We make search and disposal equipment for police and army teams and sell it through dealers, who also do the repairs.
We need a tracked bomb disposal robot, driven from a distance, that can reach, grip and carry off suspect objects.

1. Volume: 300 a year.
2. Drive at 3.5 km/h or more on level ground. Climb stairs of 40 degrees with 14.5 kg in its grip, and single steps of 150 mm.
3. Lift 14.5 kg close in (0.6 m ahead of the arm's root) and 6.8 kg at full stretch. Reach 1.7 m above the ground.
4. Grip objects up to 120 mm wide with 200 N, and keep hold if the power fails. Drag things by a cord with 142 N.
5. Give the operator a view from at least 0.8 m above the ground, by day and in the dark, wherever the arm is.
6. Work by radio, or by our fibre cable where radio is barred. The cable is 1.2 mm thick, comes in coils of 200 m, and must not be dragged along.
7. Run for up to 8 hours of mixed work on BB-2590 packs (62 x 112 x 127 mm, 28.8 V, 294 Wh, 10 A, 1.4 kg). The crew changes them in the field without tools. They can also be charged in place.
8. Weigh no more than 74 kg. It is carried by its two ends, with 365 N at each.
9. Pass an opening 650 mm wide. The vehicle with its handles may be 1.1 m long.
10. Take accessories with MIL-STD-1913 rail clamps on the arm.
11. Keep out dust and strong jets of water (IP66).
12. The stop button or a lost link must stop all motion and hold it, on stairs too.
13. A dealer must be able to change a track or an arm motor with hand tools.

**Design reasoning**

**What the stairs and the stretched arm ask**

1. *Stairs.* My mass estimate by link is 79.1 kg, so I size for that. With 14.5 kg on board, 93.6 x 9.81 x sin 40° = 590 N. At a belt pitch radius of 114.6 mm each track needs 34 N m.
2. *Stretched arm.* The load sits 1.494 m from the shoulder: 6.8 x 9.81 x 1.494 = 100 N m. The arm's own mass adds about 87, so the shoulder sees 187 N m.

**A belt that bridges the steps**

3. *Length.* The end axles stand 600 mm apart. On 40-degree stairs with 170 mm risers the edges lie 170 / sin 40° = 264 mm apart, so the belt always spans two. A 400 mm base would at times rest on one. Swinging front flippers would help on steps, but add drives and mass.
4. *Belt.* A hinged belt of the same 15 mm pitch would have 128 pins per track. I mould an endless rubber belt over an aramid cord. Beside its two screw holes the cord bears (60 - 9) x 630 N/mm = 32 kN, against a peak pull of 80 / 0.1146 = 700 N. Steel-cored guides at both edges hold the belt on the wheels. They can't pass over a wheel, so the three wheels and the belt come off together.
5. *Drive.* Each rear wheel has a motor with brake and a 35:1 gearbox: 1.36 x 35 x 0.9 = 43 N m. At 600 deg/s the belt runs at 1.2 m/s. The two units lie end to end across the hull with 6 mm between them, which sets its width of 340 mm.

**A dry hull that opens from above**

6. *Structure.* The sides are 16 mm plates of 6061-T6, pocketed to a 3 mm web and screwed together with sealant. A welded box would soften the alloy and pull the axle bores out of line.
7. *Six packs.* Tracks, arm, boom and spooler draw 40 + 12 + 3 + 2 = 57 A lasting. Five packs give 50 A, six give 60. Electronics and brake coils add up to 3.5 A, so not all may run at their full rating at once.
8. *Access.* A belly door would mean turning the robot over. The packs come out through the deck, under a hatch with four thumb screws. The fibre spool stands above that opening, so it is mounted on the hatch and lifts off with it. The price is that the deck leads are unplugged first. Computer, power board and contactor leave through a gasketed belly plate, as workshop work.

**Arm joints no wider than their gears**

9. *Motor in the tube.* Motor, brake and encoder are 107 mm long. Behind the reducer they would stick out sideways at shoulder, elbow and wrist. Laid in the arm tube, or for yaw in the arm's base, the motor turns a worm (15:1), then a hollow strain wave reducer 85 mm across. Yaw, shoulder, elbow and wrist pitch share one cast drum. Cables run through the hollow axes.
10. *Torque, N m.*

| Axis | Needed | Lasting / peak |
|---|---|---|
| Yaw | 73 on a 23° side slope, stretched | 75 / 117 |
| Shoulder | 187 | 140 / 229 |
| Elbow | about 117 with 14.5 kg close in | 128 / 170 |
| Wrist pitch | about 34 with 14.5 kg | 38 / 69 |
| Wrist roll | 10 with 14.5 kg held 70 mm off axis | 10 / 15 |
| Boom tilt | under 19 | 25 / 40 |

The shoulder's motor gives 0.162 x 15 x 160 x 0.525 = 204 N m; the reducer's mean limit is 140. The next reducer, 110 mm across, adds size and mass at the arm's root, so full stretch stays a short-time load, which the buyer has yet to agree to. The controller keeps the cubic mean of the shoulder's torque over the last ten minutes of motion under 140 N m, so 187 may last for 10 x (140 / 187)³ = 4.2 of them at most. Past that, it only allows moves that ease the shoulder.

11. *Root.* A crossed-roller bearing of 100 x 116 mm in the base's roof takes the tilting moment, so the yaw reducer doesn't.

**Grip, sight and fibre**

12. *Gripper.* Two pincer fingers would meet a wide object at an angle. Each finger hangs on a parallelogram and stays parallel. One worm drives both sides; its lead angle of 4.8° should lock it at rest. Nearly shut, 32 / 2 / 0.058 = 276 N. Wider open the links gain leverage, so the controller limits the squeeze to 250 N: it allows the grip's drive 2 x 250 x 0.058 = 29 N m times the cosine of the links' angle from straight ahead. The motor's encoder gives that angle once the fingers have been shut.
13. *Camera.* A camera on the forearm loses its view as the arm works. A separate boom carries zoom and thermal cameras and a lamp.
14. *Fibre.* A driven roller pays the cable out at 1.2 m/s, as fast as the tracks run. The coil fills about half of the spool, so it needs no traverse.
15. *Stopping.* Button and link watchdog drop the motor contactor and the track drivers' torque. The button's second contact feeds the track brakes, so pressing it closes them even while the motors generate downhill. On a lost link the track drivers close them: their brake output drops with their torque, without waiting for standstill.

**Making 300 a year**

- Hull sides, end walls, deck, arm base and levers: milled from 6061-T6 or 7075-T6. One hull side serves left and right.
- Joint drums, 1,200 a year: investment cast in A356, then milled at the seats.
- Wheel halves, 3,600 a year: injection moulded in PA6-GF30, with drafted rims and ribs.
- Belts and tyres: pressed in rubber. Guide steels, 19,200 a year: stamped.
- Rails, collars, hand housing and head case: sawn from extrusions, then machined.
- Covers, bulkheads and sprockets: laser cut. Axles and hubs: turned. Gaskets and pads: die cut.
- Bought: motors, reducers, bearings, worm wheels, boom actuators, cameras, radio, connectors.

**Assembly and service**

1. Join sides, bulkheads, end walls and belly.
2. Fit track drives and axles, then the electronics from below.
3. Equip the deck and close it.
4. Build each joint on the bench, then the arm from its base outward, threading cables as each tube slides on.
5. Fit hand, gripper, boom and head.
6. Push each belt on with its three wheels, and tension it by moving the front axle.
7. Lower the packs in, close the hatch, plug in and test.

For service, three hub screws free a track's wheels once the belt is slack. The arm tubes are screwed and sealed by O-rings, not bonded, so they slide off and leave the motors open. The yaw motor needs the upper arm off the turret, the arm base off the deck and the yaw joint out of it.

**Check against the brief**

- Volume: suits these processes.
- Speed: met, 4.3 km/h.
- Stairs: torque met, 43 against 34 N m, which leaves 9 for the belt's own drag, still to be measured. Grip and balance to be tested.
- Step of 150 mm: to be tested. Its edge lies 18 mm above the axles, so the cleats must pull the front up. If they slip there, the front wheels must be larger or sit higher.
- 14.5 kg close in: met as a short lift with the upper arm upright. 142 x 0.6 = 85 N m, plus about 32 from forearm and hand, against the elbow's peak of 170. Its lasting 128 is only 9% above the need, on estimated mass and friction, so the gears' efficiency has to be measured before longer work is promised.
- 6.8 kg at full stretch: short-time only, as above. Sideways, the tipping moment about the track's ground edge is 187 - 18.5 x 9.81 x 0.263 = 139 N m, against 67.4 x 9.81 x 0.263 = 174 from the vehicle. That is a thin margin, for level ground only. The controller must shorten the reach as the hull tilts, as if fully loaded; by how much has to be worked out and tested.
- Reach: met, 1.88 m with the widest object and 1.91 m with shut fingers.
- Grip: opening met, 133 mm. 200 N is met by calculation as a short squeeze; the worm's hold without power and the wear of its small wheels are to be tested.
- Cord: met with the arm low and in line with the cord, 58 MPa at the hook's root, where 6061-T4 yields at 110 or more. A raised or sideways arm can't take the full pull.
- View: height met, lens at 262 + 464 + 100 + 67 = 893 mm. For the dark, lamp and thermal camera are fitted; their range is to be tested. Missed when the arm swings to the left rear, where it and the raised boom get in each other's way. The controller must bar the arm from there while the boom is up; where that sector's edges lie has to be worked out for each lean of the boom. The robot turns on its tracks instead.
- Radio and 200 m of fibre: fitted; clean pay-out to be tested.
- 8 hours: to be tested. With a tenth of the charge kept back, 6 x 294 x 0.9 / 8 leaves 198 W on average.
- Pack change without tools: met with the upper arm off its cradle, since it lies over the hatch there. Flat packs can't lift it off, and computer and radio draw on after the motors stop, so the power board warns the operator at a fifth of the charge and switches everything off at a tenth, 176 Wh. Switched on again, it gives the arm ten minutes for that move, which take at most (12 + 3.5) x 28.8 / 6 = 74 Wh. Charging in place: met, each pack has its own pair of contacts in the charge socket, for up to 3 A.
- Mass: missed, about 79 kg against 74. At least 5.1 kg must come off; where has to be worked out, starting with the arm, since a lighter hull tips sooner.
- Carrying: strength met at 365 N, about 85 MPa at the front bar's screw hole against the same yield as the hook's. The load is missed: the estimated mass makes it 388 N per end on average. At 74 kg it is 363, so both ends must also share the weight evenly; that is to be weighed with the arm folded.
- Width and length: met, 548 and 989 mm.
- Rails: met, four on the forearm and one on the hand.
- IP66: to be tested.
- Stop and hold: circuit provided; holding on stairs to be tested, with 34 / 35 = 1 N m at each track motor's brake. Without a brake the camera's pan could drift, so it has the same braked actuator as the neck's tilt, though that makes the neck 10 mm longer. The fibre feed has no brake, but the spool has one, which must hold 0.31 x 9.81 x 0.082 = 0.25 N m with all 200 m hanging free. The model states no brake's torque yet, so the suppliers must confirm them all.
- Dealer repairs: met for the tracks and the motors of yaw, shoulder, elbow and wrist pitch, slowest at yaw, and for the wrist roll's, which two screws hold once the roll unit is out of the hand. Missed for the grip motor, which sits behind glued and pressed parts, so the roll unit is changed whole. Will the buyer accept that, or pay for a roll unit with screwed joints?

**Open points**

The model below has neither the lower mass nor a roll unit with screwed joints. Nor does it hold the software for the controller's limits and the power board's warning and restart.

- Release waits for: reach limit, lower mass shared evenly by both ends, the arm's barred sector, that software, the brakes' torques, the buyer's answers on the grip motor and the short-time stretch, and the tests named above.

design.py (build123d, millimetres) builds the pieces and their assembly, and ends with product, the parts list, where each made piece names the folder of its shop programs. Its other words: bodies: what moves as one, the first standing still; joins: how the copies of a body hold; joints: a tree, each at 0 in the pose drawn; loops: pins that close a linkage; couples: gears, screws, belts and cables; cables: drawn only; order: each copy with the way it comes from, and how far; show: about six seconds of the product at work; yearly: how many are made in a year; spec: the ratings, loads, sizes and flows of such a product; drives: what moves each axis; tools: tool points with their payload. Part 1 of 5:

FILE: design.py
"""Tracked bomb disposal robot with a five-axis arm, a parallel gripper, a camera boom and a fibre spooler."""
import math
from collections import defaultdict
from contextlib import contextmanager

from build123d import *


X, Y, Z = Vector(1, 0, 0), Vector(0, 1, 0), Vector(0, 0, 1)
CUT = Mode.SUBTRACT

# Standard parts, by thread size
PITCH = {2: 0.4, 3: 0.5, 4: 0.7, 5: 0.8, 6: 1, 8: 1.25, 10: 1.5, 12: 1.75, 16: 1.5}
CLEARANCE = {2: 2.4, 3: 3.4, 4: 4.5, 5: 5.5, 6: 6.6, 8: 9}
COUNTERBORE = {2: 4.4, 3: 6, 4: 8, 5: 10, 6: 11}
CAP_HEAD = {2: 3.8, 3: 5.5, 4: 7, 5: 8.5, 6: 10, 8: 13}
BUTTON_HEAD = {3: (5.7, 1.65), 4: (7.6, 2.2), 5: (9.5, 2.75), 6: (10.5, 3.3), 8: (14, 4.4)}
HEX_KEY = {2: 1.5, 3: 2, 4: 2.5, 5: 3, 6: 4, 8: 5}
BEARINGS = {"685": (5, 11, 5), "6800": (10, 19, 5), "6803": (17, 26, 5), "6805": (25, 37, 7), "6004": (20, 42, 12), "6005": (25, 47, 12)}
LEAD_IN, TIGHT, PIN_TIGHT = 0.5, 0.012, 0.02  # the chamfer of a seat, and the interference of a bearing's ring and of a pin or key
EDGE_BREAK = 0.3  # where a hand meets a piece that isn't tumbled
BOARD_T, GASKET_T, SQUEEZED = 1.6, 1, 0.8  # a flat gasket as cut, and as fitted


def polar(radius, angle):
    return radius * math.cos(math.radians(angle)), radius * math.sin(math.radians(angle))


def ring(diameter, count, start=0):
    return [polar(diameter / 2, start + 360 * k / count) for k in range(count)]


def grid(xs, ys):
    return [(x, y) for x in xs for y in ys]


def both(size):
    return -size, size


def frame(origin=(0, 0, 0), up=Z, along=None):
    """A place whose z is up and whose x is along."""
    up = Vector(up)
    return Location(Plane(Vector(origin), along or (Y if abs(up.X) > 0.9 else X - up * up.X / up.length ** 2), up))


def spots(points, z=0, up=Z):
    """Places on a face that looks up or down."""
    return [frame((*p, z), up) for p in points]


def radial(radius, z, angles):
    """Places round a cylinder, looking outward."""
    return [frame((*polar(radius, a), z), (*polar(1, a), 0), Z) for a in angles]


def on(base, places, lift=0):
    return [base * place * Pos(0, 0, lift) for place in places]


# Tracks and wheels
AXLE_Z, AXLE_PITCH = 132, 300
TRACK_Y, TRACK_W = 236, 76
WHEEL_R, RIM_R, BELT_T, CLEAT_H = 110, 90, 9, 13
CLEATS, CLEAT_PITCH, FIRST_CLEAT = 32, 60, -12
SPROCKET_TEETH, TOOTH_R, TOOTH_PITCH = 48, 4, 15
CORD_R = SPROCKET_TEETH * TOOTH_PITCH / (2 * math.pi)
GUIDE_T, GUIDE_L, GUIDE_W, GUIDE_SLOT, GUIDE_SLOT_R = 7.5, 44, 20, (24, 7), 93
INSERT_T, INSERT_W, INSERT_R, INSERT_TIP, INSERT_HOLE = 1.5, 15, 6, 76, (20, 6)  # the steel angle in each guide; rubber keys into the hole in its foot
INSERT_Z = (-14, 36.5)  # across the belt
SPLICE_AT, SPLICE_SCREWS, SPLICE_BAR_L = 438, both(20), 60
SPLICE_SECTION = (-3.9, 0), (-3.2, -2.3), (-1, -3.8), (1, -3.8), (3.2, -2.3), (3.9, 0)
CORD_T, CORD_W = 1.2, 60
BELT_ROOT = WHEEL_R + TOOTH_R
INSERT_FOOT = BELT_ROOT + CORD_T + 0.5
WHEEL_HALF_W, WHEEL_GAP, WEB_T, HUB_D = 24, 12, 4, 50
HUB_END, HUB_FLOAT = WHEEL_GAP / 2 + WHEEL_HALF_W, 0.3  # the axles and the idlers' shoulders are that much short, so that the screws clamp the hub or the inner rings
TYRE_LEAD = 3  # the chamfer of a tyre's bore leads it on the rim, and clears the stub of the rim's gate
WHEEL_BOLTS = ring(113, 5)
SPROCKET_TURN = math.degrees((-AXLE_PITCH - SPLICE_AT) % TOOTH_PITCH / CORD_R) + 360 / SPROCKET_TEETH
WHEEL_TURNS = {-AXLE_PITCH: SPROCKET_TURN, 0: 18, AXLE_PITCH: 8}
CARRIER_BOLTS, CARRIER_L, CARRIER_T, CARRIER_H = grid(both(28), both(17)), 86, 10, 28
TENSIONER_BOLTS, TENSION_SCREW_L = grid([0], both(14)), 110  # the screw goes on 5.8, the carrier 4.2
TENSIONER_X = AXLE_PITCH - 124  # head and lock nut stand between two wheels and over a pocket of the side, where a spanner reaches them
DRIVE_BOLTS, DRIVE_PILOT = ring(68, 4, 45), 54
KEY_L, KEY_W, KEY_DEPTH = 28, 6, 3.5  # DIN 6885
AXLE_KEYS = ((20, 66), (18, -29))  # diameter of the seat, and the key's middle from the hull's side

# Hull
HULL_Y, SIDE_T, BELLY_T, DECK_T = 170, 16, 3, 10
HULL_INSIDE = HULL_Y - SIDE_T
FLOOR_Z, DECK_Z = 60, 212
SIDE_TOP = DECK_Z - DECK_T - SQUEEZED
NOSE_X, TAIL_X, NOSE_TOP, NOSE_KNEE, NOSE_RUN, BELLY_R = 346, -376, 172, 112, 52, 12
SIDE_PLAY = 0.5  # at each end of a side, for the scatter of the belly's bends; sealant fills it
WALL_T, WALL_STEP, WALL_FOOT = 28, 14, 132
BULKHEADS, BULKHEAD_T, BULKHEAD_BOLTS = (-222, 79), 10, (91, 126, 178)
WALL_BOLTS = ((WALL_T / 2, 165), (21, 182))  # from the hull's end, and up
SIDE_MID = HULL_Y - SIDE_T / 2
DECK_BOLTS = grid((-340, -236, -120, 0, 110, 210, 318), both(SIDE_MID))
DECK_END_BOLTS = grid((TAIL_X + 21, NOSE_X - 21), both(72))
BELLY_BOLTS = grid((-280, -100, 100, 255), both(SIDE_MID))
SKIRT_X, SKIRT_Z, SKIRT_T, SKIRT_BOLTS = (-310, 280), (24, 75), 2, grid((-250, -130, -15, 120, 220), [68])
SKIRT_HOLES, SKIRT_PITCH = (38, 4), (14, 9.5)
LUG_Y, LUG_Z, LUG_BOLTS = 127, 152, grid(both(13), [0])
DRIVE_CAMERA_Z, CAMERA_BOLTS = 186, grid(both(19), [0])
PACK, PACK_GAP, PACK_PLAY, PACKS_X, PACK_PLUG = (62, 112, 127), 0.5, 0.75, -69, (22, 8, 24)  # BB-2590, and its plug's diameter, height and place
PACK_ROWS = both((PACK[1] + PACK_GAP) / 2)
PACKS = grid([PACKS_X + k * (PACK[0] + PACK_GAP) for k in (-1, 0, 1)], PACK_ROWS)
MAT_T, TRAY_T, TRAY_W, PULL_TAB = 4, 10, 10, (30, 26, 2)
PACK_Z = FLOOR_Z + MAT_T
PACK_TOP = PACK_Z + PACK[2]
PACK_GUIDE_T, PACK_GUIDE_Y, PACK_GUIDE_Z, PACK_GUIDE_R = 2, 132, (100, 124), 3
OPENING_PLAY, SPONGE_W, SPONGE_T, HATCH_LIFT, HATCH_T = 2, 10, 3, 2, 2.5  # the hatch stands 2 over the deck on four stops
HATCH_SCREWS, HATCH_LIP = grid([-150], both(131)) + grid([45], both(115.5)), 8
HATCH_TOP = HATCH_LIFT + HATCH_T
HATCH_HOLE, HATCH_THREAD = 7.9, 6.7  # for a bottoming tap: the thumb screws' holes stay blind, and the hull sealed
PAD_W, PAD_T, PAD_FITTED = 16, 12, 8  # foam presses on the middle of each pack
ELECTRONICS_BAY, BAY_Y, HATCH_RIM = (104, 266), 125, 18  # the belly's opening
HATCH_Z, PLATE_T = FLOOR_Z - BELLY_T - SQUEEZED, 4
PLATE_BOLTS = grid((95, 185, 275), both(134)) + grid((95, 275), both(45))
COMPUTER_AT, COMPUTER_BOLTS = (185, 78), grid(both(72), both(35))
POWER_AT, POWER_BOARD, POWER_BOLTS = (185, -32), (150, 100), grid(both(70), both(45)) + [(0, -45)]
STANDOFF_H = 15  # lifts the power board out of the hull's sump
POWER_PLUGS = {**{f"{name} {k + 1}": (x, 12 * k + y) for k in range(6) for name, x, y in (("pack", -66, -30), ("charge", -38.5, -28))},
               "to contactor": (-12, -40), "from contactor": (12, -40), "resistors": (15, -12),
               "right track": (64, -33), "left track": (64, -19), "arm": (66, -6), "boom": (66, 5), "spooler": (66, 16),
               **{name: (14 * k - 48, 43) for k, name in enumerate(("right release", "left release", "switch", "stop", "coil", "radio", "payload"))}, "computer": (53, 43)}
FUSE_BACK, FUSE_PEG_D = 19.5, 2.4  # the holder of a track's fuse stands that far behind its plug, on a peg
FUSE_PEGS = [(x - FUSE_BACK, y) for name, (x, y) in POWER_PLUGS.items() if "track" in name]
CONTACTOR_AT, CONTACTOR_BOLTS = (185, -107), grid(both(28), [0])
DRIVER_AT, DRIVER_BOLTS = grid(both(72), [112]), grid(both(46), [0])

# On the deck
BAR_D, BAR_WALL, BAR_PLAY, BAR_SINK = 22, 2, 0.5, 0.2  # the tubes lie low in their bores, and sealant fills the rest
BAR_Y, BAR_Z, BAR_END, BAR_KNEE, BAR_X, BAR_RISE, BAR_R, BAR_BANDS = 148, 236, 240, 350, 455, 22, 50, (-45, 85)
BAR_BOLTS, BRACKET_X, BRACKET_H = (254, 286), (236, 302), 40
HANDLE_Y, HANDLE_Z, HANDLE_KNEE, HANDLE_RISE, HANDLE_LEG = 104, 186, -400, 49, 170
HANDLE_BOSS, HANDLE_SOCKET, HANDLE_SCREW = (36, 42), 39, 21  # width and length of a boss, depth of its blind bore, and the screw from its mouth
RADIO_X, RADIO_Y, RADIO_H = (-362, -246), (-155, -56), 32
RADIO_BOLTS = grid((-338, -254), (-148, -63))
RADIO_CARD_AT, RADIO_CARD_BOLTS = (-292, -116), grid(both(29), [0])
ANTENNAS, ANTENNA_L, ANTENNA_LEAN, ANTENNA_STUD = ((-352, -137, -107), (-352, -76, 104)), 200, 17, 8  # x, y and heading
MODULE_AT, MODULE_BOLTS = (-296, -108), grid(both(34), both(24))
MODULE_LEAD = MODULE_AT[0], MODULE_AT[1] + 26
SOCKET_Y = 139
DECK_PLUGS = ((-46, -SOCKET_Y, 180), (-2, -SOCKET_Y, 0), (-14, SOCKET_Y, -90))  # x, y and heading
SPOOL_PLUG, CHARGE_PLUG = (-118, -SOCKET_Y, 90), (-110, SOCKET_Y, 0)
DECK_SOCKETS = [Pos(x, y) * Rot(0, 0, heading) for x, y, heading in (*DECK_PLUGS, SPOOL_PLUG, CHARGE_PLUG)]
DECK_SKIN, SOCKET_STUD, SOCKET_HOLE, SOCKET_FLAT = 2.5, 9, 16.2, 7.3  # a flat in each socket's hole sets its key, and a jam nut holds it
SOCKET_GROOVE = (18.8, 22.8, 1.15)  # under the flange, for an O-ring 19 x 1.5
SWITCH_AT, STOP_AT, GPS_AT = (-326, 100), (-280, 100), (214, -138)
CRADLE_X, CRADLE_T, CRADLE_BOLTS = -184, 12, both(22)

# Fibre spooler
SPOOLER_X, SPOOLER_Y, SPOOLER_Z = (-372, -196), (-8, 55), (262, 342)
SPOOLER_FOOT, SPOOLER_BOLTS = (-345, -232), grid((-332, -245), (4, 43))
SPOOLER_SCREWS = grid((-314, -244), (267, 337)) + grid((-367, -201), [302])
SPOOLER_BOARD_AT, SPOOLER_PAD, SPOOLER_BACK = (-250, 300), 8, 3  # the back wall is thick under the board, so that its holes are blind
FEED_X, FEED_Y, FEED_H, FEED_NOSE = (-362, -250), (-3, 47), 54, -189
FEED_BOLTS, FEED_AT, ROLLER_D, FEED_FLOOR = grid((-344, -268), (5, 39)), (-308, 14), 36, 5
FIBRE_D, FIBRE_Z, FIBRE_GROOVE, PINCH_D = 1.2, 20, 0.8, 12  # 200 m fill half of the spool, so it winds without a traverse
PINCH_AT = FEED_AT[0], FEED_AT[1] + (ROLLER_D + PINCH_D) / 2 - 0.3  # its rubber is pressed 0.3 into the roller
LATCHES, LATCH_BOLTS, GATE_W = ((FEED_X[0] + 4.5, FIBRE_Z), (FEED_X[1] - 4.5, FIBRE_Z)), grid([0], both(8)), 5
FEED_WINDOWS = ((-337, -322), (-294, -275), (-244, -222), (-217, -195))  # through the top
SPOOL_X, SPOOL_Z, SPOOL_D, SPOOL_W, FLANGE_T, SPOOL_Y = -100, 305, 172, 52, 3, -4
SPOOL_SCREWS, SPOOL_MOTOR_BOLTS, SPOOL_ARM_BOLTS = ring(96, 3, 100), ring(50, 3, 90), both(16)
SPOOL_OUTPUT_BOLTS, SPOOL_FOOT, SPOOL_TOE = ring(32, 3), -30, (22, 8)  # the toe's reach from the arm's middle, and its thickness
SPOOL_LEAD, SPOOL_ARM_T, HUB_CAP_T, HUB_CAP_SCREWS = (6, -24), 10, 2, ring(68, 6, 30)
PIGTAIL_ANGLE, PIGTAIL_R, PIGTAIL_Z = 60, 38, 16  # the way from the coil's inner end to the rotary joint

# Arm joint: z is its axis, x runs along the tube, and the worm lies in the tube's axis
DRUM_D, DRUM_FACE, DRUM_TOP, CAP_TOP = 85, -13, 25, 27  # the reducer is screwed on its face, flush with it: a joint is as wide and long as its gear needs
OFFSET, NECK, SPIGOT_END, NECK_RELIEF = 21, 48, 84, 44
TUBE_D, TUBE_WALL, COLLAR_L, COLLAR_PAD = 48, 3, 42, 29.5
TUBE_BORE, TUBE_GROOVE, TUBE_SEAL_AT = 42.2, (44.5, 2), 32  # each end is bored for its spigot, and grooved for an O-ring 42 x 1.5
SPIGOT_D = TUBE_BORE - 0.04
COLLAR_AT = NECK + COLLAR_L / 2
FLAT_CUP, LONG_CUP, SPLINE_T, OUTPUT_T, SPLINE_PILOT = 17, 34, 14, 12, (66, 2)  # strain wave gears of size 25, 85 across, with a flat or a long cup
GEAR_FACE = DRUM_FACE + SPLINE_PILOT[1]
RING_FACE = {cup: GEAR_FACE - cup - OUTPUT_T for cup in (FLAT_CUP, LONG_CUP)}  # the output's face
REDUCER_HOLES, REDUCER_BOLT_L, REDUCER_BOLT_TIP, OUTPUT_PCD, PILOT_D = ring(75, 16, 12), {FLAT_CUP: 25, LONG_CUP: 40}, -5.5, 46, 26
SPLINE_GROOVE = (66.6, 69.4, 0.75)  # its diameters and depth, for an O-ring 67 x 1
REDUCER_BOLTS = REDUCER_HOLES[:1] + REDUCER_HOLES[2:]  # the worm's bore takes the place of the sixteenth
DOWEL_ANGLE, DOWEL_OUT = 30, 6  # a round dowel and, across from it, a diamond pin stand that far out of each lever
OUTPUT_BOLTS, OUTPUT_DOWELS = [polar(OUTPUT_PCD / 2, a) for a in (60, 90, 120, 240, 270, 300)], ring(OUTPUT_PCD, 2, DOWEL_ANGLE)
INPUT_KEY, INPUT_KEY_Z, INPUT_KEY_SEAT = (10, 3), -18.5, 7.3  # length and width, its middle, and its seat from the axis
ROOM_D, BOARD_Z, JOINT_BOARD_D, JOINT_BOARD_BOLTS = 74, 10.5, 66, ring(54, 2, 170)
JOINT_PLUGS = {"neck": (-4, 19.5), "motor": (19, 14.8), "hollow": (-5, -13.3), "brake": (25.3, -11.9)}  # the mouths
CAP_SCREWS, CAP_SCREW_Z, CAP_SEAL_Z = (130, 290), 21.8, 18.9  # the O-ring lies inside the screws
MODULE, WHEEL_TEETH, GRIP_TEETH, WORM_D, WORM_STARTS, WHEEL_W, BACKLASH = 1, 30, 20, 12, 2, 8, 0.2
WORM_PITCH = math.pi * MODULE
WORM_THREAD, GRIP_THREAD = both(10), both(8)
WORM_SEATS, GRIP_JOURNAL = (4.99, 10.008), 4.97  # ground after hardening
WORM_TAIL, SNAP_RING_T, SNAP_GROOVE = 3, 1, (9.6, 1.1)  # a snap ring DIN 9925 for a shaft of 10 holds the worm in its fixed bearing
LID_D, LID_Z, LID_T, LID_HUB = 44, 7.5, 1.5, (18.4, 2.8)  # the lid of the gear room is thin where the angle sensor hangs over it
MAGNET, MAGNET_Z, SENSOR_AT = (25, 12, 3), 4.2, (0, 11.6)  # the sensor lies under the board, 2.9 from the ring magnet, in 46 to 52 mT
MOTOR_D, MOTOR_L, MOTOR_PLATE_D, MOTOR_PLATE_T, COUPLING_SCREW_Z = 32, 74, 41.6, 5, 73
MOTOR_BOLTS, MOTOR_PLATE_BOLTS = ring(24, 2, 0), ring(36.6, 3, 30)
WAY_D, WAY_R, WAY_ANGLES, WAY_ENDS, LEAD_R = 9, 15.3, (57, 123), (12, 19), 17.9  # no plug of the arm is over 8.5 across, so finished leads pass
LEAD_Z = polar(LEAD_R, WAY_ANGLES[0])[1]
COVER, COVER_SCREWS, CHANNEL = (60, 18, 2), grid(both(25.5), [0]), (42, 12)

# Arm
YAW_X, BASE_X, BASE_Y, BASE_TOP, BASE_FLOOR, BASE_WALL = 260, (40, 323), 84, 284, 220, 4
BASE_ROOF, BASE_WEB, BASE_SKIN, YAW_Z = 3, 4, 1.5, 241  # the floor is thin only under the yaw drum's cap and saddle
YAW_BEARING, YAW_BEARING_Z, YAW_SHOULDERS = (100, 116, 8), 273.5, (103.5, 110)  # crossed rollers, and the diameters at which each ring is held
YAW_CLAMP_D, YAW_CLAMP_T, YAW_CLAMP_X, YAW_CLAMP_BOLTS, YAW_HUB_BOLTS = 134, 3, 58, ring(123, 6, 30), ring(69, 8, 22.5)
SADDLE_X, SADDLE_TOP, SADDLE_EAR, SADDLE_R = (177, 201), 267, 10, 25.5
SADDLE_BOLTS, SADDLE_DOWELS = grid((183, 195), (OFFSET - 34, OFFSET + 34)), grid([189], (OFFSET - 21, OFFSET + 21))
BASE_SCREWS = grid((78, 180, 284), both(BASE_Y - 4.5))
BASE_BOLTS, BASE_DOWELS = grid((58, 170, 304), both(BASE_Y + 12)), ((114, -BASE_Y - 12), (226, BASE_Y + 12))
BASE_SOCKET = (-45, 256)
SHOULDER_Z, TURRET_Y, TURRET_BOSS, TURRET_BOSS_D, TURRET_FOOT, TURRET_COVER = 342, (-6, 12), 4, 58.5, 10, 46
UPPER_L, FORE_L, LEVER_AXIS, LEVER_TOP, LEVER_COVER = 571, 704, 5, 27, 15  # the lever is cranked, so that the forearm lies close to the upper arm
UPPER_PITCH, FORE_PITCH, HAND_PITCH, HAND_ROLL, JAW_ANGLE = 86.8, -44.2, -43, 41, 83
RAIL_L, RAIL_SLOTS, RAIL_PITCH, RAIL_SLOT_W, RAIL_DEPTH = 105, 10, 10.01, 5.23, 3  # MIL-STD-1913
RAIL_BOLTS = grid(both(2.5 * RAIL_PITCH), [0])
TALL_RAIL_H, SIDE_RAIL_H, HAND_RAIL_H = 23, 15, 10
TALL_RAILS, SIDE_RAILS, STOW_PIN_AT = (152, 556), (352, 556), 258

# Hand: x runs from the wrist's axis to the fingers, and z toward the wrist drum
HAND_X, HAND_H, HAND_W, NOSE_T, BACK_T = (-60, 112), 50, 70, 8, 4
WRIST_FACE = 68  # the wrist's output ring, from the middle of the hand
HAND_SCREWS = grid(both(20), both(30))
WRIST_PLATE, (WRIST_DOWEL, *WRIST_SCREWS) = (104, 78), grid(both(46), both(19))
WRIST_BOLTS = [polar(OUTPUT_PCD / 2, a) for a in (-30, 0, 30, 150, 180, 210)]
HAND_BOARD_AT, TWIN_BOARD, TWIN_BOLTS, SPACER_H = -6, (64, 32), grid(both(28), [0]), 3
TWIN_PLUGS = {"bus": (6, 0), "a": (19, -10), "b": (19, 10), "home": (28.3, 10)}
HOOK_AT, HOOK_D, HOOK_STEM, HOOK_ARM, HOOK_R = (30, 51), 12, 58, 58, 20
POD_AT, POD_BOLTS, POD_EYE, POD_H = 90, grid([0], both(13)), 17, 34
BARREL_X, BARREL_D, BARREL_SCREW = 14, 43, 86
ROLL_BEARINGS, TAIL_X_ROLL, TAIL_SCREW, ROLL_MOTOR_FACE, ROLL_MOTOR_SCREW = (66, 105), 28, 62, 26, 20
PALM_X, PALM_T, PIVOT_X, PALM_NOSE, WORM_ROOM = 128, 24, 149, 172, 13.5
GRIP_SHAFT_D, GRIP_PIN_AT, THRUST_AT, THRUST_L = 6, 12, 11.5, 5
GRIP_PIN_SLOT = 3.2, 2.2  # the worm's pin slides in the motor's shaft, so that no thrust reaches the gearhead
PALM_BOLTS, GRIP_MOTOR_FACE, GRIP_MOTOR_BOLTS = grid(both(7), both(7.5)), 121, ring(17, 2)
PIVOT_Y, GUIDE_PIVOT, LINK_L, LINK_T, LINK_GAP, PIVOT_AF = 16, (-16, 13.5), 58, 5, 0.2, 7
GRIP_WHEEL_W, GEAR_SLOT, PLUG_PIN, PIVOT_BUSH = 9, 9.4, (-9.5, 30), (12, 10, 7)
HOME_SWITCH_X, HOME_SWITCH_D = 56, 4  # the roll's index
FINGER_L, FINGER_T, TIP_AT, PAD_FACE, PAD_X = 86, 14, 78, -7.5, (14, 68)
JAW_SHUT = math.degrees(math.asin((-PAD_FACE - PIVOT_Y) / LINK_L))

# Camera boom
BOOM_PIVOT, BOOM_L, BOOM_D, BOOM_WALL = (-216, 164, 262), 464, 36, 2
BOOM_NECK, BOOM_COLLAR_L, BOOM_PAD = 26, 28, 23.5
BOOM_SPIGOT_D = BOOM_D - 2 * BOOM_WALL - 0.2
BOOM_SERVO_D, BOOM_SERVO_L, BOOM_FLANGE_D, BOOM_BOLTS = 70, 67, 44, ring(34, 4, 45)  # a strain wave module of size 17
BOOM_FOOT_R, BOOM_FOOT_BOLTS, BOOM_FOOT_WAY = 39, grid(both(31), (31, 92)), (14, 95)
SERVO_D, SERVO_L, SERVO_FLANGE_D, SERVO_BORE = 40, 57, 30, 6  # strain wave modules of size 8, each with a brake
SERVO_GAP, SERVO_SCREW, SERVO_ROOM, SERVO_BOLTS = 3, 25, 9, ring(22, 6)
SERVO_DOWELS, DOWEL_IN = ring(22, 2, 30), 4  # two dowels locate each output's face, and carry its torque
NECK_D, KNUCKLE_FACE = SERVO_D + 4, 47  # knuckle, neck and elbow are as slim and short as those modules let them be
NECK_TAB, NECK_FOOT, PAN_AT, TILT_AT, TILT_FACE = 26, -17, 72, 100, -64
NECK_SCREWS, CAPSULE, CAPSULE_STUB, CAPSULE_Z, CAPSULE_SCREW_Z = (240, 60), (12.4, 14), 9, -5, 5.5  # a capsule slip ring lies under the pan's hollow shaft
NECK_Y = BOOM_PIVOT[1] - KNUCKLE_FACE - SERVO_GAP - NECK_TAB
BOOM_PITCH, NECK_PITCH, HEAD_PITCH = 134.8, 81, -25
HEAD_L, HEAD_H, HEAD_W, HEAD_FLOOR, HEAD_FACE_T, HEAD_CENTRE = 106, 76, 108, 6, 6, (-8, 67, 32)
HEAD_SCREWS = grid(both(HEAD_H / 2 - 5), both(HEAD_W / 2 - 5))
HEAD_BOLTS, ZOOM_BOLTS = grid(both(9), [24]), grid((-25, 30), [22])
WINDOWS = {"zoom": (0, 22, 48), "thermal": (14, -26, 30), "lamp": (-19, -26, 22)}  # up, across, diameter
VALVE_AT, BLEED_AT, BEZEL_W = (-40, 20), (32, 25), 1.5  # the head is purged with dry gas, which leaves by the bleed screw
CASE_STUD = (-8, 48)

# Faces across the axes: y, z on one that looks along x; x, z on one that looks along -y
ACROSS_X, ACROSS_Y = Location(Plane.YZ), Location(Plane.XZ)

# ---------------------------------------------------------------- features

chart = []  # the turned outlines and the holes of the piece last built, as a drawing lists them


def lathe_outline(corners):
    """Corners (diameter, z) or (diameter, z, chamfer) as points (radius, z)."""
    points, out = [Vector(c[0] / 2, c[1]) for c in corners], []
    for k, corner in enumerate(corners):
        near = (points[k - 1], points[(k + 1) % len(points)]) if len(corner) > 2 else ()
        out += [points[k] + (p - points[k]).normalized() * corner[2] for p in near] or [points[k]]
    return [(round(p.X, 4), round(p.Y, 4)) for p in out]


def turned(*corners, at=Location(), mode=Mode.ADD):
    """Revolves a closed outline of corners (diameter, z, chamfer) about z."""
    points = lathe_outline(corners)
    chart.append({"outline": points})
    with BuildSketch(Plane.XZ) as half:
        Polygon(*points, align=None)
    revolve(at * half.sketch, Axis(Plane(at).origin, Plane(at).z_dir), mode=mode)


def disc(d, z0, z1, bore=0, edge=0, at=Location(), mode=Mode.ADD):
    broken = (edge,) if edge else ()
    inner = broken if bore else ()
    turned((bore, z0, *inner), (d, z0, *broken), (d, z1, *broken), (bore, z1, *inner), at=at, mode=mode)


def outline(*corners):
    """A sketch through corners (x, y) or (x, y, radius)."""
    with BuildSketch() as sketch:
        Polygon(*[c[:2] for c in corners], align=None)
        for radius in sorted({c[2] for c in corners if len(c) > 2}):
            fillet([v for v in sketch.vertices() if any(c[2:] == (radius,) and math.dist(c[:2], (v.X, v.Y)) < 1e-4 for c in corners)], radius)
    return sketch.sketch


def oblong(xs, ys, radius=0):
    corner = (radius,) if radius else ()
    return outline((xs[0], ys[0], *corner), (xs[1], ys[0], *corner), (xs[1], ys[1], *corner), (xs[0], ys[1], *corner))


def symmetric(*corners):
    """An outline from its half on +y."""
    return outline(*corners, *[(x, -y, *radius) for x, y, *radius in corners[::-1]])


def slots(points, length, width, turn=0):
    with BuildSketch() as sketch:
        with Locations(*points):
            SlotOverall(length, width, rotation=turn)
    return sketch.sketch


def circles(points, diameter):
    with BuildSketch() as sketch:
        with Locations(*points):
            Circle(diameter / 2)
    return sketch.sketch


def hexagon(across_flats):
    with BuildSketch() as sketch:
        RegularPolygon(across_flats / 2, 6, major_radius=False)
    return sketch.sketch


def arch(radius, foot):
    """A round top about the origin, on straight sides that go down to y = -foot."""
    with BuildSketch() as sketch:
        Circle(radius)
        Rectangle(2 * radius, foot, align=(Align.CENTER, Align.MAX))
    return sketch.sketch


def prism(sketch, z0, z1, at=Location(), mode=Mode.ADD):
    extrude(at * Pos(0, 0, z0) * sketch, amount=z1 - z0, dir=Plane(at).z_dir, mode=mode)


def edges_at(part, z, axis=Axis.Z):
    """The outer edges of the faces that lie at that height."""
    return [e for f in part.faces().filter_by(axis).filter_by_position(axis, z - 0.01, z + 0.01) for e in f.outer_wire().edges()]


def holes(places, d, depth, **kind):
    """Holes that go in against each place's z. Kinds: tap (thread's length), fit, sink (diameter), head (diameter, depth), through."""
    wall = [(d, 0), (d, -depth)]
    if "tap" in kind and not kind.get("through"):
        wall = [(d, 0), (d, -kind["tap"]), (d - PITCH[d], -kind["tap"]), (d - PITCH[d], -depth)]
    if "sink" in kind:
        wall[:1] = [(kind["sink"], 0), (d, (d - kind["sink"]) / 2)]
    if "head" in kind:
        wall[:1] = [(kind["head"][0], 0), (kind["head"][0], -kind["head"][1]), (d, -kind["head"][1])]
    section = Face(Wire.make_polygon([(0, 0, 0), *((w / 2, 0, z) for w, z in wall), (0, 0, -depth)]))
    cutter = Solid.revolve(section, 360, Axis.Z)
    add([place * cutter for place in places], mode=CUT)
    chart.extend({"at": tuple(Plane(p).origin), "up": tuple(Plane(p).z_dir), "d": d, "depth": depth, **kind} for p in places)


def tapped(places, size, length, through=False):
    holes(places, size, length + (0 if through else 2 * PITCH[size]), tap=length, through=through)


def cleared(places, size, depth, head=0, sunk=False):
    """Clearance holes, counterbored by head or countersunk."""
    kind = {"head": (COUNTERBORE[size], head)} if head else {"sink": 2.24 * size} if sunk else {}
    holes(places, CLEARANCE[size], depth, through=True, **kind)


def seat(places, d, depth, through=False):
    """Reamed or bored H7, with a lead-in."""
    holes(places, d, depth, fit=True, sink=d + 2 * LEAD_IN, through=through)


def throat_section(teeth, starts, z, turn):
    """The teeth of a throated wheel at that height, as its worm's thread of 20 degrees leaves them; at turn = 0 a tooth stands on +x."""
    pitch, centres, reach = teeth * MODULE / 2, (teeth * MODULE + WORM_D) / 2, WORM_D / 2 + 1.25 * MODULE
    root = centres - math.sqrt(reach ** 2 - z ** 2)
    tip = min(pitch + 1.3 * MODULE, centres - math.sqrt((WORM_D / 2 - MODULE) ** 2 - z ** 2))

    def flank(r, side):
        def room(roll):
            inward, along = centres - r * math.cos(roll), r * math.sin(roll)
            depth, helix = math.hypot(inward, z), starts * MODULE / 2 * math.atan2(z, inward)
            groove = WORM_PITCH / 4 + (depth - WORM_D / 2) * math.tan(math.radians(20)) - BACKLASH / 2
            return groove - side * (along - pitch * roll - helix) if depth < reach + 0.01 else math.inf
        return side * math.degrees(min(room(math.radians(k)) for k in range(-45, 46)) / pitch)

    rising, falling = ([(r, flank(r, side)) for r in (root, (root + tip) / 2, tip)] for side in both(1))
    with BuildSketch(Plane.XY.offset(z)) as sketch:
        with BuildLine():
            for a in (turn + 360 * k / teeth for k in range(teeth)):
                up, down = ([polar(r, a + angle) for r, angle in side] for side in (rising, falling))
                ThreePointArc(*up)
                Line(up[-1], down[-1])
                ThreePointArc(*down)
                Line(down[0], polar(root, a + 360 / teeth + rising[0][1]))
        make_face()
    return sketch.sketch


def worm_wheel_teeth(teeth, starts, turn, width):
    loft([throat_section(teeth, starts, width * k / 4, turn) for k in range(-2, 3)], ruled=True)


def worm_blank(span):
    """Corners of the threaded length, whose ends are turned down to the neck so that the thread has no feather edge."""
    (start, end), neck, top = span, 9, WORM_D + 2 * MODULE
    return (neck, start), (top, start + (top - neck) / 2), (top, end - (top - neck) / 2), (neck, end)


def worm_groove(span, starts=1):
    """Cuts a right-hand thread of 20 degrees along z; at z = 0 a groove faces +x."""
    root, top, lead = WORM_D / 2 - 1.25 * MODULE, WORM_D / 2 + MODULE + 0.1, starts * WORM_PITCH
    half = lambda r: WORM_PITCH / 4 + (r - WORM_D / 2) * math.tan(math.radians(20))
    section = Face(Wire.make_polygon([(root, 0, -half(root)), (top, 0, -half(top)), (top, 0, half(top)), (root, 0, half(root))]))
    turn = Solid.sweep(section, Wire([Edge.make_helix(lead, lead, WORM_D / 2)]), is_frenet=True)
    for k in range(math.floor(span[0] / WORM_PITCH - 0.45) - starts + 1, math.ceil(span[1] / WORM_PITCH + 0.45)):
        add(Pos(0, 0, k * WORM_PITCH) * turn, mode=CUT)


def bent(points, radius, d, wall=0):
    """Sweeps a rod or tube along straights joined by bends of one radius."""
    with BuildLine() as path:
        FilletPolyline(*points, radius=radius)
    with BuildSketch(Plane(points[0], z_dir=Vector(points[1]) - Vector(points[0]))) as section:
        Circle(d / 2)
        if wall:
            Circle(d / 2 - wall, mode=CUT)
    sweep(section.sketch, path.wire())


# ---------------------------------------------------------------- tracks and wheels

def along_belt(run):
    """The place at that distance round the belt from the top of the middle wheel: x along the belt, y outward from the axles' line."""
    straight, bend = 2 * AXLE_PITCH, math.pi * CORD_R
    lap, run = divmod(run + AXLE_PITCH, straight + bend)
    return Rot(0, 0, 180 * lap) * Pos(min(run, straight) - AXLE_PITCH, 0) * Rot(0, 0, -math.degrees(max(run - straight, 0) / CORD_R))


def guide_runs(side):
    """The guides of the two edges take turns."""
    return [FIRST_CLEAT + CLEAT_PITCH * (2 * k + 1 + side / 2) for k in range(CLEATS // 2)]


def guide_outline():
    return outline((-GUIDE_W / 2, WHEEL_R + 6), (-GUIDE_W / 2 + 2, WHEEL_R - GUIDE_L + 6, 6), (GUIDE_W / 2 - 2, WHEEL_R - GUIDE_L + 6, 6), (GUIDE_W / 2, WHEEL_R + 6))


def splice_places(radius=WHEEL_R + BELT_T):
    return [along_belt(SPLICE_AT) * frame((0, radius, z), Y) for z in SPLICE_SCREWS]


def belt_band(inner, outer):
    with BuildSketch() as band:
        SlotCenterToCenter(2 * AXLE_PITCH, 2 * outer)
        SlotCenterToCenter(2 * AXLE_PITCH, 2 * inner, mode=CUT)
    return band.sketch


def make_track_cord(punched=True):
    """Endless, on the pitch line. Beside the screws' holes it bears 32 kN, against a peak pull of 0.7"""
    with BuildPart() as cord:
        prism(belt_band(BELT_ROOT, BELT_ROOT + CORD_T), -CORD_W / 2, CORD_W / 2)
        if punched:
            cleared(splice_places(), 4, BELT_T - TOOTH_R + 0.5)
    return cord.part


def guide_slot():
    return slots([(0, GUIDE_SLOT_R)], *GUIDE_SLOT, 90)


def insert_places():
    return [along_belt(run) * Rot(0, 180 * (side < 0), 0) for side in both(1) for run in guide_runs(side)]


def make_guide_insert():
    """A steel angle whose foot lies across the cord and whose leg stands in a guide: a skid turn's 130 N stress it to 390 MPa"""
    (heel, edge), back, (hole_z, hole_d) = INSERT_Z, INSERT_FOOT + INSERT_T, INSERT_HOLE
    section = outline((INSERT_FOOT, heel), (back, heel), (back, edge, INSERT_R + INSERT_T), (INSERT_TIP, edge), (INSERT_TIP, edge - INSERT_T), (INSERT_FOOT, edge - INSERT_T, INSERT_R))
    with BuildPart() as insert:
        prism(section, -INSERT_W / 2, INSERT_W / 2, ACROSS_X)
        fillet(insert.edges().filter_by(Axis.Z).group_by(Axis.Y)[0], 4)
        prism(guide_slot(), edge - INSERT_T, edge, mode=CUT)
        holes([frame((0, back, hole_z), Y)], hole_d, INSERT_T, through=True)
    return insert.part


def make_track(bare=False):
    back, half = WHEEL_R + BELT_T, TRACK_W / 2
    cleat = loft([ACROSS_Y * Pos(0, 0, -r) * oblong(both(x), both(z)) for r, x, z in ((back - 2, 16, half - 1), (back + CLEAT_H, 9, half - 11))], ruled=True)
    knuckles = [along_belt(SPLICE_AT + TOOTH_PITCH * k) * Pos(0, BELT_ROOT) for k in range(1, CLEATS * CLEAT_PITCH // TOOTH_PITCH)]
    insert = make_guide_insert()
    with BuildPart() as guide:
        prism(guide_outline(), half - GUIDE_T, half)
        prism(guide_slot(), half - GUIDE_T, half, mode=CUT)
    with BuildPart() as track:
        with BuildSketch(Plane.XY.offset(-half)):
            add(belt_band(BELT_ROOT, back))
            with Locations(*knuckles):
                Circle(TOOTH_R)
        extrude(amount=TRACK_W)
        add([along_belt(FIRST_CLEAT + CLEAT_PITCH * k) * cleat for k in range(CLEATS)])
        add([place * guide.part for place in insert_places()])
        holes([knuckle * frame((0, 0, side * half), Z * side) for knuckle in knuckles[1::2] for side in both(1)], 4, 1)
        if not bare:
            prism(belt_band(BELT_ROOT, BELT_ROOT + CORD_T), -CORD_W / 2, CORD_W / 2, mode=CUT)
            add([place * insert for place in insert_places()], mode=CUT)
            cleared(splice_places(), 4, BELT_T - TOOTH_R + 0.5)
    return track.part


def make_splice_bar():
    with BuildPart() as bar:
        prism(outline(*SPLICE_SECTION), -SPLICE_BAR_L / 2, SPLICE_BAR_L / 2, ACROSS_X)
        tapped(spots(grid(SPLICE_SCREWS, [0])), 4, TOOTH_R, through=True)
    return bar.part


def make_wheel_half():
    w, draft = WHEEL_HALF_W, 0.4
    with BuildPart() as half:
        turned((HUB_D + 0.2, 0), (2 * RIM_R, 0), (2 * (RIM_R - draft), w), (2 * (RIM_R - 3.6), w), (2 * (RIM_R - 4), WEB_T),
               (148, WEB_T), (147.6, 12), (142.4, 12), (142, WEB_T), (HUB_D + 9, WEB_T), (HUB_D + 8.2, w), (HUB_D + 1, w))
        rib = outline((-1.6, WEB_T - 1), (1.6, WEB_T - 1), (1.25, w - 3), (-1.25, w - 3))
        for angle in range(36, 360, 72):
            prism(rib, HUB_D / 2 + 2.5, RIM_R - 2, Rot(0, 0, angle) * ACROSS_X)
        fillet(edges_at(half, WEB_T), 1)
        for bolt in WHEEL_BOLTS:
            turned((0, 1), (13.3, 1), (13, -WHEEL_GAP / 2), (0, -WHEEL_GAP / 2), at=Pos(*bolt))
        cleared(spots(WHEEL_BOLTS, WEB_T), 6, WEB_T + WHEEL_GAP / 2)
    return half.part


def tyre_ring():
    turned((2 * RIM_R + 0.1, 0, TYRE_LEAD), (2 * WHEEL_R, 0, 2), (2 * WHEEL_R, WHEEL_HALF_W - 1.5, 2), (2 * RIM_R + 21, WHEEL_HALF_W - 1.5), (2 * RIM_R + 18, WHEEL_HALF_W),
           (2 * RIM_R - 0.7, WHEEL_HALF_W))


def make_tyre():
    with BuildPart() as tyre:
        tyre_ring()
    return tyre.part


def make_drive_tyre():
    with BuildPart() as tyre:
        tyre_ring()
        with BuildSketch():
            with PolarLocations(WHEEL_R, 10):
                RectangleRounded(18, 16, 3)
        extrude(amount=WHEEL_HALF_W, mode=CUT)
    return tyre.part


def hub_flats(play=0):
    with BuildSketch() as sketch:
        Circle(33 + play)
        Rectangle(80, 56 + 2 * play, mode=Mode.INTERSECT)
        fillet(sketch.vertices().filter_by(lambda v: abs(v.Y) > 1), 6)
    return sketch.sketch


def make_sprocket():
    half = WHEEL_GAP / 2
    with BuildPart() as sprocket:
        with BuildSketch(Plane.XY.offset(-half)):
            Circle(WHEEL_R + TOOTH_R - 0.1)
            with PolarLocations(WHEEL_R + TOOTH_R, SPROCKET_TEETH):
                Circle(TOOTH_R + 0.3, mode=CUT)
            add(hub_flats(0.3), mode=CUT)
            with PolarLocations(71, 5, start_angle=36):
                Circle(26, mode=CUT)
            with PolarLocations(87, 5):
                Circle(11, mode=CUT)
        extrude(amount=WHEEL_GAP)
        holes(spots(WHEEL_BOLTS, half), 14, WHEEL_GAP, through=True)
    return sprocket.part


def hub_outside(collar):
    return (HUB_D, -HUB_END, 1), (HUB_D, -WHEEL_GAP / 2), (collar, -WHEEL_GAP / 2, 0.5), (collar, WHEEL_GAP / 2, 0.5), (HUB_D, WHEEL_GAP / 2), (HUB_D, HUB_END, 1)


def make_idler_hub():
    outside, width = BEARINGS["6004"][1] - TIGHT, BEARINGS["6004"][2]
    with BuildPart() as hub:
        turned((outside, -HUB_END, 0.5), *hub_outside(60), (outside, HUB_END, 0.5), (outside, HUB_END - width), (37, HUB_END - width),
               (37, width - HUB_END + HUB_FLOAT), (outside, width - HUB_END + HUB_FLOAT))
    return hub.part


def make_bearing_spacer():
    """Takes the hub screw's pull from one inner ring to the other, past the balls"""
    half = HUB_END - BEARINGS["6004"][2]
    with BuildPart() as spacer:
        disc(25, -half, half, 20.2, 0.3)
    return spacer.part


def make_drive_hub():
    with BuildPart() as hub:
        turned((20, -HUB_END, 0.5), *hub_outside(66), (20, HUB_END, 0.5))
        prism(hub_flats(), -HUB_END, HUB_END, mode=Mode.INTERSECT)
        prism(oblong((0, 12.8), both(KEY_W / 2)), -HUB_END, HUB_END, mode=CUT)
    return hub.part


HUB_INNER, HUB_OUTER = TRACK_Y - HUB_END - HULL_Y, TRACK_Y + HUB_END - HULL_Y  # from the hull's side
AXLE_END = HUB_OUTER - HUB_FLOAT


def make_idler_axle():
    with BuildPart() as axle:
        turned((0, 60), (11, 60), (11, 1), (20.06, 1, 1), (20.06, CARRIER_H), (26, CARRIER_H, 0.5), (26, HUB_INNER, 0.5), (19.99, HUB_INNER), (19.99, AXLE_END, 1),
               (0, AXLE_END))
        tapped([Pos(0, 0, AXLE_END)], 8, 16)
    return axle.part


def make_axle_carrier():
    """Its slots take up the belt's slack"""
    with BuildPart() as carrier:
        prism(oblong(both(CARRIER_L / 2), both(26), 6), 0, CARRIER_T)
        disc(34, CARRIER_T, CARRIER_H)
        prism(slots(CARRIER_BOLTS, 15, CLEARANCE[6]), 0, CARRIER_T, mode=CUT)
        seat([Pos(0, 0, CARRIER_H)], 20, CARRIER_H, through=True)
    return carrier.part


def make_tension_block():
    with BuildPart() as block:
        prism(oblong(both(6), both(21), 2), 0, 14)
        cleared(spots(TENSIONER_BOLTS, 14), 5, 14)
        tapped([frame((-6, 0, 6.5), -X)], 6, 12, through=True)
    return block.part


def make_axle_housing():
    bore = BEARINGS["6005"][1] - TIGHT
    with BuildPart() as housing:
        turned((bore, -10, 0.5), (DRIVE_PILOT - 0.04, -10, 0.5), (DRIVE_PILOT - 0.04, 0), (82, 0, 0.5), (82, 8, 1), (55, 8), (55, 32, 1), (bore, 32, 0.5), (bore, 13),
               (42, 13), (42, 2), (bore, 2))
        cleared(spots(DRIVE_BOLTS, 8), 6, 8)
    return housing.part


def make_drive_axle():
    d = BEARINGS["6005"][0] + TIGHT
    with BuildPart() as axle:
        turned((0, -46), (17.98, -46, 1), (17.98, -13), (d, -13, 0.5), (d, -11.3), (23.9, -11.3), (23.9, -10), (d, -10), (d, 25), (32, 25, 0.5), (32, HUB_INNER, 1),
               (19.98, HUB_INNER), (19.98, AXLE_END, 1), (0, AXLE_END))
        for size, z in AXLE_KEYS:
            prism(slots([(0, z)], KEY_L, KEY_W - PIN_TIGHT, 90), size / 2 - KEY_DEPTH, size, ACROSS_X, CUT)
        tapped([Pos(0, 0, AXLE_END)], 8, 16)
    return axle.part


def make_hub_washer():
    with BuildPart() as washer:
        turned((CLEARANCE[8], 0), (27, 0), (27, 3, 1), (CLEARANCE[8], 3))
    return washer.part


# ---------------------------------------------------------------- hull

def belly_line(out=0, short=0):
    """The line from tail to nose that the belly wraps, or that much outside it, or that much short at each end."""
    shift, r, tail, nose = out * math.tan(math.radians(22.5)), BELLY_R + out, TAIL_X + short, NOSE_X - short
    return [(tail - out, NOSE_TOP), (tail - out, NOSE_KNEE - shift, r), (tail + NOSE_RUN - shift, FLOOR_Z - out, r),
            (nose - NOSE_RUN + shift, FLOOR_Z - out, r), (nose + out, NOSE_KNEE - shift, r), (nose + out, NOSE_TOP)]


def side_screws():
    """Where the walls and bulkheads are screwed to a side, as x and z."""
    return grid(BULKHEADS, BULKHEAD_BOLTS) + [(x, z) for back, z in WALL_BOLTS for x in (NOSE_X - back, TAIL_X + back)]

def make_hull_side():
    """One piece serves both sides: x runs ahead, y up."""
    half, low, high = SIDE_T / 2, FLOOR_Z + 14, SIDE_TOP - 14
    pockets = [oblong(xs, zs, 7) for xs in ((-44, 68), (228, 292)) for zs in ((low, AXLE_Z - 30), (AXLE_Z + 30, high))]
    pockets += [oblong(xs, (low, high), 7) for xs in ((44 - AXLE_PITCH, BULKHEADS[0] - 9), (TENSIONER_X + 8, 222))]
    for start, end in ((BULKHEADS[0] + 10, -50), (BULKHEADS[1] + 10, TENSIONER_X - 6)):
        pockets += [outline((start, low + 10, 7), (start + 52, high, 7), (start, high, 7)), outline((start + 4, low, 7), (end, low, 7), (end, high, 7), (start + 61, high, 7))]
    with BuildPart() as side:
        prism(outline(*belly_line(short=SIDE_PLAY), (NOSE_X - WALL_STEP, SIDE_TOP), (TAIL_X + WALL_STEP, SIDE_TOP)), -half, half)
        for pocket in pockets:
            prism(pocket, 1.5, half, mode=CUT)
            prism(pocket, -half, -1.5, mode=CUT)
        seat([Pos(-AXLE_PITCH, AXLE_Z, half)], DRIVE_PILOT, SIDE_T, through=True)
        cleared(on(Pos(-AXLE_PITCH, AXLE_Z), spots(DRIVE_BOLTS, half)), 6, SIDE_T)
        cleared(spots(side_screws(), half), 5, SIDE_T)
        for x in (0, AXLE_PITCH):
            tapped(on(Pos(x, AXLE_Z), spots(CARRIER_BOLTS, half)), 6, SIDE_T, through=True)
        tapped(on(Pos(TENSIONER_X, AXLE_Z), spots(TENSIONER_BOLTS, half)), 5, SIDE_T, through=True)
        tapped(spots(SKIRT_BOLTS, half), 4, SIDE_T, through=True)
        tapped([frame((x, SIDE_TOP, 0), Y) for x, y in DECK_BOLTS if y > 0], 5, 10.5)
        tapped([frame((x, FLOOR_Z, 0), -Y) for x, y in BELLY_BOLTS if y > 0], 5, 10.5)
    return side.part


def make_side_skirt():
    """Keeps stones out of the track's lower run, and lets the mud through."""
    (x0, x1), (z0, z1) = SKIRT_X, SKIRT_Z
    with BuildPart() as skirt:
        with BuildSketch():
            add(outline((x0, z1, 3), (x0, z1 - 20, 8), (x0 + 30, z0, 8), (x1 - 30, z0, 8), (x1, z1 - 20, 8), (x1, z1, 3)))
            with Locations(((x0 + x1) / 2, z0 + 21)), GridLocations(*SKIRT_PITCH, *SKIRT_HOLES):
                Circle(2.5, mode=CUT)
        extrude(amount=SKIRT_T)
        cleared(spots(SKIRT_BOLTS, SKIRT_T), 4, SKIRT_T)
    return skirt.part


def lug_places(end, way):
    return [frame((end + way * BELLY_T, y, LUG_Z), X * way, Y) for y in both(LUG_Y)]


def bay_outline(rim=0):
    return oblong((ELECTRONICS_BAY[0] - rim, ELECTRONICS_BAY[1] + rim), both(BAY_Y + rim), 4 + rim / 3)


def make_belly():
    with BuildPart() as belly:
        prism(outline(*belly_line(BELLY_T), *belly_line()[::-1]), -HULL_Y, HULL_Y, ACROSS_Y)
        prism(bay_outline(), FLOOR_Z - BELLY_T, FLOOR_Z, mode=CUT)
        cleared(spots(BELLY_BOLTS, FLOOR_Z), 5, BELLY_T)
        cleared(spots(PLATE_BOLTS, FLOOR_Z), 4, BELLY_T)
        for lug in lug_places(NOSE_X, 1) + lug_places(TAIL_X, -1):
            cleared(on(lug, spots(LUG_BOLTS)), 6, BELLY_T)
    return belly.part


def end_wall():
    """Closes the hull above the belly; x = 0 is the hull's end."""
    prism(outline((-WALL_T, WALL_FOOT), (0, WALL_FOOT), (0, NOSE_TOP), (-WALL_STEP, NOSE_TOP), (-WALL_STEP, SIDE_TOP), (-WALL_T, SIDE_TOP)), -HULL_INSIDE, HULL_INSIDE, ACROSS_Y)
    prism(oblong(both(LUG_Y - 30), (WALL_FOOT + 6, NOSE_TOP - 6), 8), -WALL_T, -5, ACROSS_X, CUT)
    tapped([frame((-back, s * HULL_INSIDE, z), Y * s) for back, z in WALL_BOLTS for s in both(1)], 5, 10.5)
    for lug in lug_places(-BELLY_T, 1):
        tapped(on(lug, spots(LUG_BOLTS)), 6, 14)
    tapped(spots([(x - NOSE_X, y) for x, y in DECK_END_BOLTS if x > 0], SIDE_TOP), 4, 10.5)
    eye = frame((-WALL_STEP, 0, DRIVE_CAMERA_Z), X)
    holes([eye], 22, WALL_T - WALL_STEP, through=True)
    cleared(on(eye, spots(CAMERA_BOLTS)), 3, WALL_T - WALL_STEP)


def make_front_wall():
    with BuildPart() as wall:
        end_wall()
    return wall.part


BREATHER_ON = frame((-WALL_STEP, 48, HANDLE_Z), X)


def make_rear_wall():
    """The handle's legs are bonded and screwed into two long, blind sockets"""
    (width, length), pins = HANDLE_BOSS, grid([-HANDLE_SCREW], both(HANDLE_Y))
    with BuildPart() as wall:
        end_wall()
        for y in both(HANDLE_Y):
            prism(oblong((y - width / 2, y + width / 2), (NOSE_TOP, SIDE_TOP)), -length, 0, ACROSS_X)
        fillet(wall.edges().filter_by(Axis.X).filter_by(lambda e: abs(e.center().Z - NOSE_TOP) < 0.01 and e.center().X > -WALL_STEP and abs(e.center().Y) < HULL_INSIDE - 1), 6.5)
        holes([frame((0, y, HANDLE_Z + BAR_SINK), X) for y in both(HANDLE_Y)], BAR_D + BAR_PLAY, HANDLE_SOCKET, flat=True)
        cleared(spots(pins, SIDE_TOP), 4, 8, sunk=True)
        tapped(spots(pins, HANDLE_Z - BAR_D / 2), 4, 10.5)
        tapped([BREATHER_ON], 16, WALL_T - WALL_STEP, through=True)
    return wall.part


def make_bulkhead():
    """x runs across the hull and y up"""
    half = BULKHEAD_T / 2
    with BuildPart() as bulkhead:
        prism(oblong(both(HULL_INSIDE), (FLOOR_Z, SIDE_TOP)), -half, half)
        for window in (oblong(both(136), (124, 174), 10), oblong(both(136), (68, 100), 10)):
            prism(window, -half, half, mode=CUT)
        tapped([frame((s * HULL_INSIDE, z, 0), X * s) for z in BULKHEAD_BOLTS for s in both(1)], 5, 10.5)
        tapped(spots(DRIVER_AT, half), 4, BULKHEAD_T, through=True)
        for driver in DRIVER_AT:
            tapped(on(Pos(*driver), spots(DRIVER_BOLTS, half)), 4, BULKHEAD_T, through=True)
    return bulkhead.part


def round_packs(out, radius):
    """The outline that lies so far outside the six packs."""
    (x0, y0), (x1, y1) = PACKS[0], PACKS[-1]
    return oblong((x0 - PACK[0] / 2 - out, x1 + PACK[0] / 2 + out), (y0 - PACK[1] / 2 - out, y1 + PACK[1] / 2 + out), radius)


def make_battery_tray():
    """Holds the packs' feet together"""
    with BuildPart() as tray:
        prism(round_packs(PACK_PLAY + TRAY_W, 12), 0, TRAY_T)
        prism(round_packs(PACK_PLAY, 4), 0, TRAY_T, mode=CUT)
    return tray.part


def make_battery_mat():
    """Each pack stands on it with its whole foot"""
    with BuildPart() as mat:
        prism(round_packs(0, 4), 0, MAT_T)
    return mat.part


PACK_GUIDE_X = (BULKHEADS[0] + BULKHEAD_T / 2, BULKHEADS[1] - BULKHEAD_T / 2)
PACK_GUIDE_BOLTS = [frame((x + way * PACK_GUIDE_T, y, PACK_GUIDE_Z[1] - z), X * way) for x, way in zip(PACK_GUIDE_X, (1, -1)) for y, z in DRIVER_AT]


def make_battery_guide():
    """Holds the packs at half their height, and keeps them off the wiring; z points down from its top"""
    (x0, x1), t, r, flange = PACK_GUIDE_X, PACK_GUIDE_T, PACK_GUIDE_R, PACK_GUIDE_Z[1] - PACK_GUIDE_Z[0]
    section = outline((x0, flange), (x0, 0, r + t), (x1, 0, r + t), (x1, flange), (x1 - t, flange), (x1 - t, t, r), (x0 + t, t, r), (x0 + t, flange))
    with BuildPart() as guide:
        prism(section, -PACK_GUIDE_Y, PACK_GUIDE_Y, ACROSS_Y)
        prism(round_packs(PACK_PLAY, 4), 0, t, mode=CUT)
        cleared(PACK_GUIDE_BOLTS, 4, t)
    return guide.part


def pad_outline(y=0):
    return oblong((PACKS[0][0] - PACK[0] / 2 + 2, PACKS[-1][0] + PACK[0] / 2 - 2), (y - PAD_W / 2, y + PAD_W / 2), 3)


def make_battery_pad():
    with BuildPart() as pad:
        prism(pad_outline(), 0, PAD_T)
    return pad.part


def make_battery_hatch():
    """The packs are changed through the deck: with four thumb screws out and the deck's leads unplugged, it tips up and lifts off with the spool; z = 0 is the deck"""
    seal, plug = (round_packs(out, 8).bounding_box() for out in (OPENING_PLAY + SPONGE_W, OPENING_PLAY - 3.5))
    (rear_x, rear_y), (front_x, front_y), side, row = HATCH_SCREWS[1], HATCH_SCREWS[3], seal.max.Y, PACK_ROWS[1]
    ears = [(rear_x - 14, side, 6), (rear_x - 7, rear_y + 7, 6), (rear_x + 7, rear_y + 7, 6), (rear_x + 14, side, 6), (front_x + 7, side, 6), (front_x + 7, front_y - 8, 6)]
    inside, (boss_x, boss_y) = (plug.min.X, plug.max.X), SPOOL_FOOT_BOLTS[1]
    pockets = [oblong(inside, (s * (row + PAD_W / 2), s * plug.max.Y), 6) for s in both(1)]
    pockets += [oblong(inside, (boss_y + 8, row - PAD_W / 2), 6), oblong((boss_x + 10, plug.max.X), both(row - PAD_W / 2), 6)]
    with BuildPart() as hatch:
        prism(symmetric((seal.min.X, side, 6), *ears, (seal.max.X, front_y - 8, 5.5)), HATCH_LIFT, HATCH_TOP)
        prism(circles(HATCH_SCREWS, 12), 0, HATCH_LIFT)
        prism(round_packs(OPENING_PLAY - 0.5, 7.5), -HATCH_LIP, HATCH_LIFT)
        for y in PACK_ROWS:
            prism(pad_outline(y), PACK_TOP + PAD_FITTED - DECK_Z, -HATCH_LIP)
        for pocket in pockets:
            prism(pocket, -HATCH_LIP, HATCH_LIFT, mode=CUT)
        cleared(spots(HATCH_SCREWS, HATCH_TOP), 5, HATCH_TOP)
        tapped(spots(SPOOL_FOOT_BOLTS, HATCH_TOP), 5, 7.5)
    return hatch.part


def hatch_rim(thickness):
    prism(bay_outline(HATCH_RIM), 0, thickness)
    prism(bay_outline(), 0, thickness, mode=CUT)


def make_battery_gasket():
    """Closed-cell sponge"""
    with BuildPart() as gasket:
        prism(round_packs(OPENING_PLAY + SPONGE_W, 6), 0, SPONGE_T)
        prism(round_packs(OPENING_PLAY, 8), 0, SPONGE_T, mode=CUT)
    return gasket.part


def make_electronics_gasket():
    with BuildPart() as gasket:
        hatch_rim(GASKET_T)
        cleared(spots(PLATE_BOLTS, GASKET_T), 4, GASKET_T)
    return gasket.part


def make_hatch_frame():
    """Takes the screws of the electronics plate"""
    with BuildPart() as rim:
        hatch_rim(PLATE_T)
        tapped(spots(PLATE_BOLTS, PLATE_T), 4, PLATE_T, through=True)
    return rim.part


def make_electronics_plate():
    """The belly's hatch: computer, fuses and contactor come out with it, and shed their heat through it"""
    with BuildPart() as plate:
        prism(bay_outline(HATCH_RIM), 0, PLATE_T)
        cleared(spots(PLATE_BOLTS, PLATE_T), 4, PLATE_T)
        for middle, bolts, size in ((COMPUTER_AT, COMPUTER_BOLTS, 4), (POWER_AT, POWER_BOLTS, 3), (CONTACTOR_AT, CONTACTOR_BOLTS, 4)):
            tapped(on(Pos(*middle), spots(bolts, PLATE_T)), size, PLATE_T, through=True)
    return plate.part


DECK_X = (TAIL_X + WALL_STEP, NOSE_X - WALL_STEP)
UPPER_Y = TURRET_Y[0] + RING_FACE[LONG_CUP]  # the plane of the upper arm
SPOOL_ARM_Y = SPOOL_Y - 8
SPOOL_FOOT_BOLTS = [(SPOOL_X + SPOOL_FOOT + x, SPOOL_ARM_Y - SPOOL_TOE[0] + 7) for x in SPOOL_ARM_BOLTS]
